**Product: a medium cabasa**

A hand percussion instrument: loose loops of beads rasp over a rough round head on a handle.

**Who and why**
- Band percussionists and school music rooms.
- Players say that cabasas with closed heads sound dull in a group. They want a louder, crisper one of the same size.

**Use**
- One palm holds the beads while the other hand twists the handle, up to 2 N·m either way, without slip or play.
- It is also shaken, spun, and tapped on the palm (100 N). The palm squeezes the beads with up to 150 N.
- The beads run round endlessly both ways and never come off.
- The rasp is even, with no bump or dead spot.

**Targets**
- Fits a bag pocket 125 mm square and 230 mm long.
- 460 g at most, for long playing.
- Band of beads at least 35 mm wide.
- Padded hold at least 100 mm long and 28 to 35 mm across, for teenage and adult hands.

**Environment**
- Indoors all year, 40 to 65 % relative humidity; sweaty hands.

**Business**
- 10,000 a year.
- Shop price 49 USD; factory cost 16 USD at most.
- Other head sizes will follow, so keep money tied up in tooling for one size low.

**Maker**
- A general percussion factory with metal, wood and plastics departments, a finishing line and hand assembly. Outside suppliers cover castings, mouldings, rubber, textiles, wire goods, plating and fasteners.

**Design reasoning**

**What the hands ask of it**

The governing loads are a reversing twist of 2 N·m, a 100 N tap on the head and a 150 N squeeze through the beads. Humidity matters as much: between 40 and 65 %, beech swings from about 8 to 12 % moisture and moves about 1.7 % across the grain.

**Getting the twist into a hollow head**

1. *A wooden post runs from the handle through the chamber.* The head is a thin ribbed cylinder between two discs. The post is one piece with the handle, glued into the bottom disc and screwed to the top one.
   - A 6 mm steel rod would leave more air inside. Glued in the same 10 mm of disc, it would see 2 × 2,000 / (π × 6² × 10) = 3.5 MPa. At 36 mm the glue sees 0.1 MPa.
   - Clamping the discs against the cylinder would put about 1,500 N on a 0.46 mm edge, or 11.5 MPa on the groove floor, and bow the discs over a 45 mm arm. Here the post takes the clamp force.
   - The price is 16 % of the chamber's section (35.8² / 89.5²).

2. *The discs are 105 mm across.* Filling the 125 mm pocket would allow about 119 mm, but the discs would gain 35 g, the chains 17 g and the cylinder 8 g. That takes 410 g to nearly 470 g, over the limit.

**Making the rasp**

3. *The beads are hollow stainless balls, 6 mm across at 9 mm pitch.* Ten loops weigh 120 g. Solid balls would weigh about 313 g and take the instrument to about 600 g.

4. *82 ribs, 0.5 mm high, lie along the axis.* Their crests are 0.6 mm wide at 3.5 mm pitch. A ball drops about 0.4 mm between two crests and stays 0.1 mm off the valley floor. It therefore strikes crests only, and a flush seam in a valley isn't felt.

5. *The cylinder is embossed stainless strip, 0.46 mm thick.* Milling ribs into tube means 820,000 grooves a year, which doesn't suit a 16 USD instrument. A die embosses the strip flat; it is then rolled and butt welded.

**Keeping the loops loose but captive**

6. *Each loop has 35 balls and is 315 ±3 mm long.* Over the ribs it needs 2π × (45.71 + 3) = 306 mm. With 34 balls it is 306 mm and binds. I estimate that about 325 mm could be worked over a rim; 37 balls give 333 mm.

7. *The discs stand 46 mm apart.* Balls nest in the next loop's gaps at √(6² − 4.5²) = 3.97 mm, so ten loops fill 41.7 mm. The 4.3 mm left lets a loop ride past its neighbours. An eleventh would leave 0.3 mm.

8. *The discs overhang the ribs by 6.8 mm,* more than a ball.

**Letting the sound out**

9. *Each disc has five 13 mm ports on a 67 mm circle, at 60° steps, with the sixth place blank.* They clear the handle's shoulder and lie 4.75 mm inside the cylinder's bore. Both sets line up.

**Wood that moves round steel that doesn't**

10. *Discs and handle are beech.* Moulded discs would need moulds for every head size; routing and turning need mostly new programs.

11. *The cylinder's edges stand in elastic polyurethane adhesive.* The grooves are 2.4 mm wide, leaving 0.97 mm on each side of the wall. Over the whole moisture swing their walls move up to 0.79 mm, so they don't reach the steel. The cylinder stands on the bottom groove's floor and has 0.5 mm of end room at the top, so the top disc seats on the post.

**Holding the top disc**

12. *An M6 screw runs into a 20 mm insert in the post's end.* About 2 N·m gives 1,500 N. The screw's 16.5 mm head spreads this to 8.4 MPa on the beech; a 12 mm head would give 19 MPa. A washer would spread it too, but is one more piece that can buzz. Thread adhesive resists the reversing twist.

**A hold for long playing**

13. *The handle's core is 26 mm across, under a foam tube.* A 100 N tap, held at the grip's far end 191 mm away, gives 19,100 / 1,726 = 11 MPa, far below beech's bending strength of about 100 MPa. The foam measures about 31.8 mm once stretched on.

**Making**

- Discs: boards dried to 10 % moisture, routed from both faces, sanded and painted. Glue faces stay bare. The grain lies in the disc's plane.
- Cylinder: strip embossed and cut, rolled in one pass against a rubber roll, laser welded flush and passivated. Plain margins keep the ribs out of the grooves.
- Handle: turned from both ends, drilled, sanded and painted, with the grain along the axis.
- Grip: extruded closed-cell nitrile foam, cut to length.
- Screw: cold headed, slotted, thread rolled and blackened.
- Bought: endless chain loops and the zinc alloy insert.

**Assembly**

1. Drive the insert flush into the post.
2. Glue and stretch the grip on, up to the collar.
3. Slide the bottom disc down the post and glue it against the shoulder.
4. Fill its groove with adhesive and stand the cylinder in it. A ring on the disc's rim centres it until the adhesive sets.
5. Drop on the ten loops, nested.
6. Fill the top groove, fit the disc and line up the ports with two pins.
7. Tighten the screw with thread adhesive, then draw the pins.
8. Let it cure, then play it and listen for buzz.

**Check against the brief**

- Pocket: met. It is 206 mm long and about 110 mm across with the longest loops hanging, against 230 and 125 mm.
- Mass: met, at about 410 g with paint and adhesive, against 460 g.
- Band of beads: met, 41.7 mm with the loops pushed together, against 35 mm.
- Padded hold: met, 112 mm long and about 31.8 mm across, against 100 mm and 28 to 35 mm.
- Twist: to be tested after humidity cycling. By calculation the stresses are low: 0.02 MPa in the grip's glue, 0.1 MPa in the post's glue, and 0.03 MPa in the elastic adhesive if the bottom groove carries all of it.
- Tap: met for the handle; the discs and their bonds are to be tested.
- Squeeze: to be tested on the thin cylinder.
- Beads run freely: met by length; the shortest loop is 312 mm against 306 mm. Sideways it's to be tested: one loop slipping past both neighbours takes 2 × (6 − 3.97) = 4.1 of the 4.3 mm. If they jam, one loop must go; nine still make 37.7 mm.
- Beads stay on: to be tested. The longest loop is 318 mm against my estimate of 325 mm, and the lowest balls hang with their centres outside the rim.
- Even rasp, and louder than a closed head: to be tested.
- Humidity: to be tested. I estimate that the elastic adhesive is worked by ±20 %, as the thin cylinder goes slightly oval with the wood, against about 25 % allowed. That holds only if the discs are glued at 10 % moisture. The post's joint must change first.
- Sweat: to be tested, chiefly on the blackened screw; if it rusts, it must be plated or stainless.
- Factory cost and tooling: not costed; both must be before release. Embossed strip, routed wood and bought chain serve them. The cylinder must go through the rolls in one pass; bending each valley separately would ruin its cost.

**Trade-offs, and what stays open**

- 8.4 MPa is close to where beech crushes across the grain, so the screw may lose some pull. Unless enough is left after humidity cycling, its head and recess must grow.
- The insert sits in end grain and is short by the usual rule for wood screws. I estimate that it holds 3 kN; a pull test must confirm it.
- The post can swell about 0.15 mm a side in a 0.1 mm glue line, so that joint isn't settled: the mortise must be widened for an elastic adhesive, then put through humidity cycling.
- Only 3.8 mm of wood lies between each port and the groove.
- The head isn't made to be opened. A worn loop is cut off and a new length spliced round the cylinder.

design.py (build123d, millimetres) builds the pieces and their assembly, and ends with product, the parts list, where each made piece names the folder of its shop programs. Its other words: bodies: what moves as one, the first standing still; joins: how the copies of a body hold; joints: a tree, each at 0 in the pose drawn; order: each copy with the way it comes from, and how far; show: about six seconds of the product at work; stands: false if it is held, hung or bolted down; slack: loose by nature, but captive; spins: how it spins; yearly: how many are made in a year; spec: the ratings, loads, sizes and flows of such a product.

FILE: design.py
"""Cabasa with sound ports: loops of ball chain round a ribbed steel cylinder, on a padded handle."""
from math import pi

from build123d import *


# Discs
DISC_D = 105
DISC_T = 10
RIM_R = 3
INNER_RIM_R = 1.5  # on the side of the chains
PORT_D = 13
PORT_CIRCLE = 67
PORTS = 5
PORT_STEP = 60
BLANK_AT = 90  # the sixth place has no port
EDGE_BREAK = 0.3
RECESS_D = 18
RECESS_DEPTH = 4.5  # the screw's head lies just under the face
SCREW_HOLE = 6.6  # clearance for M6, ISO 273
SPAN = 46  # between the discs: the nested loops, and room for one of them to slip past its neighbours
GROOVE_W = 2.4  # the cylinder's edge stands in its middle, in elastic adhesive, with room on both sides for the wood to move
GROOVE_DEPTH = 2.5
MORTISE_D = 36
FIT = 0.1  # glue line round the post

# Ribbed cylinder
SHELL_BORE = 89.5
SHEET = 0.46
END_PLAY = 0.5  # in the top disc's groove, so that the disc seats on the post
RIBS = 82
RIB_H = 0.5
RIB_W = 0.6  # across the crest
RIB_L = 43

# Ball chain
BALL_D = 6
BALL_PITCH = 9  # pulled taut
BALLS = 35  # to a loop: with one fewer it binds on the ribs, with two more it can pass a rim
LINK_D = 1.2
LOOPS = 10
ROW_PITCH = 4.4  # each loop's balls nest in the gaps of the next

# Handle and grip
HANDLE_L = 140  # from the shoulder
SHOULDER_D = 42
SHOULDER_L = 3
COLLAR_D = 32  # where the grip begins
COLLAR_L = 18
HANDLE_BREAK = 0.5
CORE_D = 26
BUTT_R = 8
PILOT_D = 9.5  # for the insert in hardwood
PILOT_DEPTH = 22
GRIP_D = 31  # as cut
GRIP_BORE = 25  # it is stretched over the handle's core
GRIP_L = 112

# Centre screw and its insert: M6 x 1, ISO 261
THREAD_D = 6
PITCH = 1
POINT = 0.6  # chamfer where a thread starts
HEAD_D = 16.5
HEAD_H = 3.8
HEAD_R = 1
NECK_R = 0.3
SLOT_W = 1.6  # for a flat blade, ISO 2380
SLOT_DEPTH = 1.8
SLOT_LEAN = 20
SCREW_L = 25
SCREW_THREAD = 20
INSERT_D = 12  # over its wood thread
INSERT_L = 20
INSERT_LEAD = 3.5  # of its wood thread
INSERT_POINT = 1.5
SOCKET_AF = 6.2  # for a 6 mm hexagon key
SOCKET_DEPTH = 4

SHELL_H = SPAN + 2 * GROOVE_DEPTH - END_PLAY
WALL_R = (SHELL_BORE + SHEET) / 2  # to the middle of the sheet
CREST_R = SHELL_BORE / 2 + SHEET + RIB_H
GROOVE_R = WALL_R
POST_D = MORTISE_D - 2 * FIT
POST_H = DISC_T + SPAN
HEAD_L = POST_H + DISC_T
LOOP_L = BALLS * BALL_PITCH
LOOP_R = CREST_R + BALL_D / 2  # to the balls that lie on the ribs
SAG = LOOP_L / 2 - pi * LOOP_R  # the slack hangs under the cylinder
AXIS_Z = LOOP_R + SAG + BALL_D / 2
UP = (Align.CENTER, Align.CENTER, Align.MIN)
DOWN = (Align.CENTER, Align.CENTER, Align.MAX)


def port_places():
    return PolarLocations(PORT_CIRCLE / 2, PORTS, BLANK_AT + PORT_STEP, PORTS * PORT_STEP)


def disc_blank():
    """What both discs share. The inner face lies on z = 0."""
    with BuildPart() as disc:
        Cylinder(DISC_D / 2, DISC_T, align=UP)
        fillet(disc.edges().sort_by(Axis.Z)[-1], RIM_R)
        fillet(disc.edges().sort_by(Axis.Z)[0], INNER_RIM_R)
        with port_places():
            Hole(PORT_D / 2)
        chamfer(disc.edges(Select.LAST).group_by(Axis.Z)[-1], EDGE_BREAK)
        with BuildSketch():  # groove for the cylinder's edge
            Circle(GROOVE_R + GROOVE_W / 2)
            Circle(GROOVE_R - GROOVE_W / 2, mode=Mode.SUBTRACT)
        extrude(amount=GROOVE_DEPTH, mode=Mode.SUBTRACT)
    return disc.part


def make_top_disc():
    with BuildPart() as disc:
        add(disc_blank())
        with Locations((0, 0, DISC_T)):
            CounterBoreHole(SCREW_HOLE / 2, RECESS_D / 2, RECESS_DEPTH)
        chamfer(disc.edges().group_by(Axis.Z)[-1].sort_by_distance((0, 0, DISC_T))[0], EDGE_BREAK)
    return disc.part


def make_bottom_disc():
    with BuildPart() as disc:
        add(disc_blank())
        Hole(MORTISE_D / 2)
        chamfer(disc.edges(Select.LAST).sort_by(Axis.Z)[-1], EDGE_BREAK)
    return disc.part


def emboss(crest):
    """A rib with flanks of 45 degrees, so far above the middle of the sheet."""
    height = RIB_H + SHEET / 4
    with BuildPart() as rib:
        with BuildSketch(Plane.XY.offset(crest - height)):
            SlotOverall(RIB_L + 2 * height, RIB_W + 2 * height)
        extrude(amount=height, taper=45)
    return rib.part


def make_ribbed_cylinder():
    """A strip, rolled round. Its ends are butt welded flush in the valley at +x."""
    with BuildPart() as shell:
        Cylinder(SHELL_BORE / 2 + SHEET, SHELL_H)
        Hole(SHELL_BORE / 2)
        with PolarLocations(WALL_R, RIBS, 180 / RIBS), Locations(Rot(0, 90, 0)):
            add(emboss(RIB_H + SHEET / 2))
            add(emboss(RIB_H - SHEET / 2), mode=Mode.SUBTRACT)
    return shell.part


def make_chain_loop():
    """It lies on the upper half of the cylinder, whose axis is z, and sags toward -y."""
    with BuildSketch() as hang:
        with Locations((0, -SAG / 2)):
            SlotCenterToCenter(SAG, 2 * LOOP_R, rotation=90)
    path = hang.wire()
    top = path.param_at_point((0, LOOP_R))
    balls = [path @ ((top + (k + 0.25) / BALLS) % 1) for k in range(BALLS)]
    with BuildPart() as loop:
        with Locations(*balls):
            Sphere(BALL_D / 2)  # hollow as sold
        with Locations(*[Plane((a + b) / 2, z_dir=b - a) for a, b in zip(balls, balls[1:] + balls[:1])]):
            Cylinder(LINK_D / 2, BALL_PITCH - BALL_D / 2)
    return loop.part


def make_handle():
    """The shoulder lies on z = 0. The post above it runs through the bottom disc and the chamber, and seats the top disc."""
    with BuildPart() as handle:
        Cylinder(SHOULDER_D / 2, SHOULDER_L, align=DOWN)
        chamfer(handle.edges().sort_by(Axis.Z)[-1], HANDLE_BREAK)
        with Locations((0, 0, -SHOULDER_L)):
            Cone(COLLAR_D / 2, SHOULDER_D / 2, COLLAR_L - SHOULDER_L, align=DOWN)
        Cylinder(CORE_D / 2, HANDLE_L, align=DOWN)
        fillet(handle.edges().sort_by(Axis.Z)[0], BUTT_R)
        Cylinder(POST_D / 2, POST_H, align=UP)
        chamfer(handle.edges().sort_by(Axis.Z)[-1], HANDLE_BREAK)
        with Locations((0, 0, POST_H)):
            Hole(PILOT_D / 2, PILOT_DEPTH)
    return handle.part


def make_grip():
    with BuildPart() as grip:
        with BuildSketch():
            Circle(GRIP_D / 2)
            Circle(GRIP_BORE / 2, mode=Mode.SUBTRACT)
        extrude(amount=-GRIP_L)
    return grip.part


def make_centre_screw():
    """The head bears on z = 0."""
    with BuildPart() as screw:
        Cylinder(HEAD_D / 2, HEAD_H, align=UP)
        fillet(screw.edges().sort_by(Axis.Z)[-1], HEAD_R)
        Cylinder(THREAD_D / 2, SCREW_L, align=DOWN)
        fillet(screw.edges().filter_by_position(Axis.Z, 0, 0), NECK_R)
        chamfer(screw.edges().sort_by(Axis.Z)[0], POINT)
        with BuildSketch(Plane.XY.offset(HEAD_H)):
            Rectangle(RECESS_D, SLOT_W)
        extrude(amount=-SLOT_DEPTH, mode=Mode.SUBTRACT)
    return screw.part


def make_insert():
    """It screws into the wood, flush with z = 0."""
    with BuildPart() as insert:
        Cylinder(INSERT_D / 2, INSERT_L, align=DOWN)
        chamfer(insert.edges().sort_by(Axis.Z)[0], INSERT_POINT)
        Hole(THREAD_D / 2)
        with BuildSketch():
            RegularPolygon(SOCKET_AF / 2, 6, major_radius=False)
        extrude(amount=-SOCKET_DEPTH, mode=Mode.SUBTRACT)
    return insert.part


def on_axis(height):
    """A place on the level axis, measured from the handle's shoulder toward the top disc."""
    return Location((0, HEAD_L - height, AXIS_Z), (90, 0, 0))


def row(k):
    """Where a loop hangs. Every other one is turned over, so that its balls face the gaps of the next."""
    height = HEAD_L / 2 + ((LOOPS - 1) / 2 - k) * ROW_PITCH
    return on_axis(height) * Rot(0, k % 2 * 180, 0)


if __name__ == "__main__":
    loop = make_chain_loop()
    assembly = Compound(children=[
        on_axis(POST_H) * make_top_disc(),  # Top disc-1
        on_axis(DISC_T) * Rot(0, 180, 0) * make_bottom_disc(),  # Bottom disc-1
        on_axis((HEAD_L - END_PLAY) / 2) * make_ribbed_cylinder(),  # Ribbed cylinder-1
        *[row(k) * loop for k in range(LOOPS)],  # Chain loop
        on_axis(0) * make_handle(),  # Handle-1
        on_axis(-COLLAR_L) * make_grip(),  # Grip-1
        on_axis(HEAD_L - RECESS_DEPTH) * Rot(0, 0, 90 + SLOT_LEAN) * make_centre_screw(),  # Centre screw-1
        on_axis(POST_H) * make_insert(),  # Insert-1
    ])

ROWS = range(1, LOOPS + 1)
TOP_END, HANDLE_END = [0, -1, 0], [0, 1, 0]


def twist(angle, seconds):
    """The handle turns the head while the palm keeps the loops still."""
    return {"move": {"spin": angle, **{f"scrape {n}": -angle for n in ROWS}}, "seconds": seconds}


product = {
    "name": "Cabasa with sound ports",
    "yearly": 10000,
    "pieces": {
        "Top disc": {"folder": "top_disc", "material": "beech", "finish": "black paint"},
        "Bottom disc": {"folder": "bottom_disc", "material": "beech", "finish": "black paint"},
        "Ribbed cylinder": {"folder": "ribbed_cylinder", "material": "stainless steel 304", "finish": "stainless steel"},
        "Handle": {"folder": "handle", "material": "beech", "finish": "black paint"},
        "Grip": {"folder": "grip", "material": "foam", "finish": "black foam"},  # closed-cell nitrile foam
        "Centre screw": {"folder": "centre_screw", "material": "cold-heading steel C10C", "finish": "blackened steel",
                         "threads": [{"male": True, "d": THREAD_D, "pitch": PITCH, "from": [0, 0, -SCREW_L], "to": [0, 0, SCREW_THREAD - SCREW_L]}]},
        "Chain loop": {"bought": f"ball chain, hollow stainless balls {BALL_D} mm at {BALL_PITCH} mm pitch, spliced endless by its maker: {BALLS} balls, {LOOP_L} +-3 mm round",
                       "material": "stainless steel 304", "finish": "stainless steel", "grams": 12},
        "Insert": {"bought": "screw-in insert nut M6 x 20, wood thread 12 x 3.5, hexagon drive, no flange", "material": "zinc alloy", "finish": "zinc", "grams": 3,
                   "threads": [{"male": False, "d": THREAD_D, "pitch": PITCH, "from": [0, 0, -INSERT_L], "to": [0, 0, -SOCKET_DEPTH]},
                               {"male": True, "d": INSERT_D, "pitch": -INSERT_LEAD, "from": [0, 0, 0], "to": [0, 0, -INSERT_L]}]},
    },
    "bodies": {"head": ["Ribbed cylinder-1"], **{f"loop {n}": [f"Chain loop-{n}"] for n in ROWS}},
    "joins": [
        ["Handle-1", "Bottom disc-1", "glue"],  # the post's foot is a round tenon
        ["Grip-1", "Handle-1", "glue"],
        ["Ribbed cylinder-1", "Bottom disc-1", "glue"],  # both edges are bedded in elastic adhesive, which follows the wood
        ["Ribbed cylinder-1", "Top disc-1", "glue"],
        ["Centre screw-1", "Insert-1", "glue"],  # screwed down on the post with 2 N m, and locked with thread adhesive
    ],
    "joints": [{"name": f"scrape {n}", "type": "hinge", "on": "head", "moves": f"loop {n}", "at": list(row(n - 1).position),
                "axis": TOP_END, "slack": True} for n in ROWS],
    "spins": {"axis": TOP_END, "at": [0, 0, AXIS_Z]},
    "order": [
        {"put": ["Handle-1"]},
        {"put": ["Insert-1"], "from": TOP_END, "travel": SCREW_L},  # insert and screw are turned in
        {"put": ["Grip-1"], "from": HANDLE_END, "travel": HANDLE_L},
        {"put": ["Bottom disc-1"], "from": TOP_END, "travel": HEAD_L},
        {"put": ["Ribbed cylinder-1"], "from": TOP_END, "travel": HEAD_L},  # a ring on the disc's rim centres it until the adhesive has set
        *[{"put": [f"Chain loop-{n}"], "from": TOP_END, "travel": HEAD_L} for n in reversed(ROWS)],
        {"put": ["Top disc-1"], "from": TOP_END, "travel": SCREW_L},  # two pins through the ports line it up until the screw is tight
        {"put": ["Centre screw-1"], "from": TOP_END, "travel": HEAD_L},
    ],
    "show": [twist(90, 0.8), twist(-90, 1), twist(90, 0.7), twist(-90, 0.7), twist(360, 1.6), twist(0, 1.2)],
    "stands": False,  # held in the hand
    "spec": {"size": [DISC_D, HEAD_L + HANDLE_L, None], "grams": 410, "loads": [
        {"on": "Top disc-1", "newtons": 40, "way": [1, 0, 0], "at": [0, DISC_T / 2, AXIS_Z + DISC_D / 2]},  # a twist of 2 N m, as a force at the rim
        {"on": "Top disc-1", "newtons": 100, "way": [0, 0, 1]},  # the head is tapped on the palm
        {"on": "Top disc-1", "newtons": 1500, "way": HANDLE_END, "at": [0, RECESS_DEPTH, AXIS_Z]},  # the centre screw's pull
        {"on": "Ribbed cylinder-1", "newtons": 150, "way": [0, 0, 1]},  # the palm's full squeeze, through the chains
    ]},
}
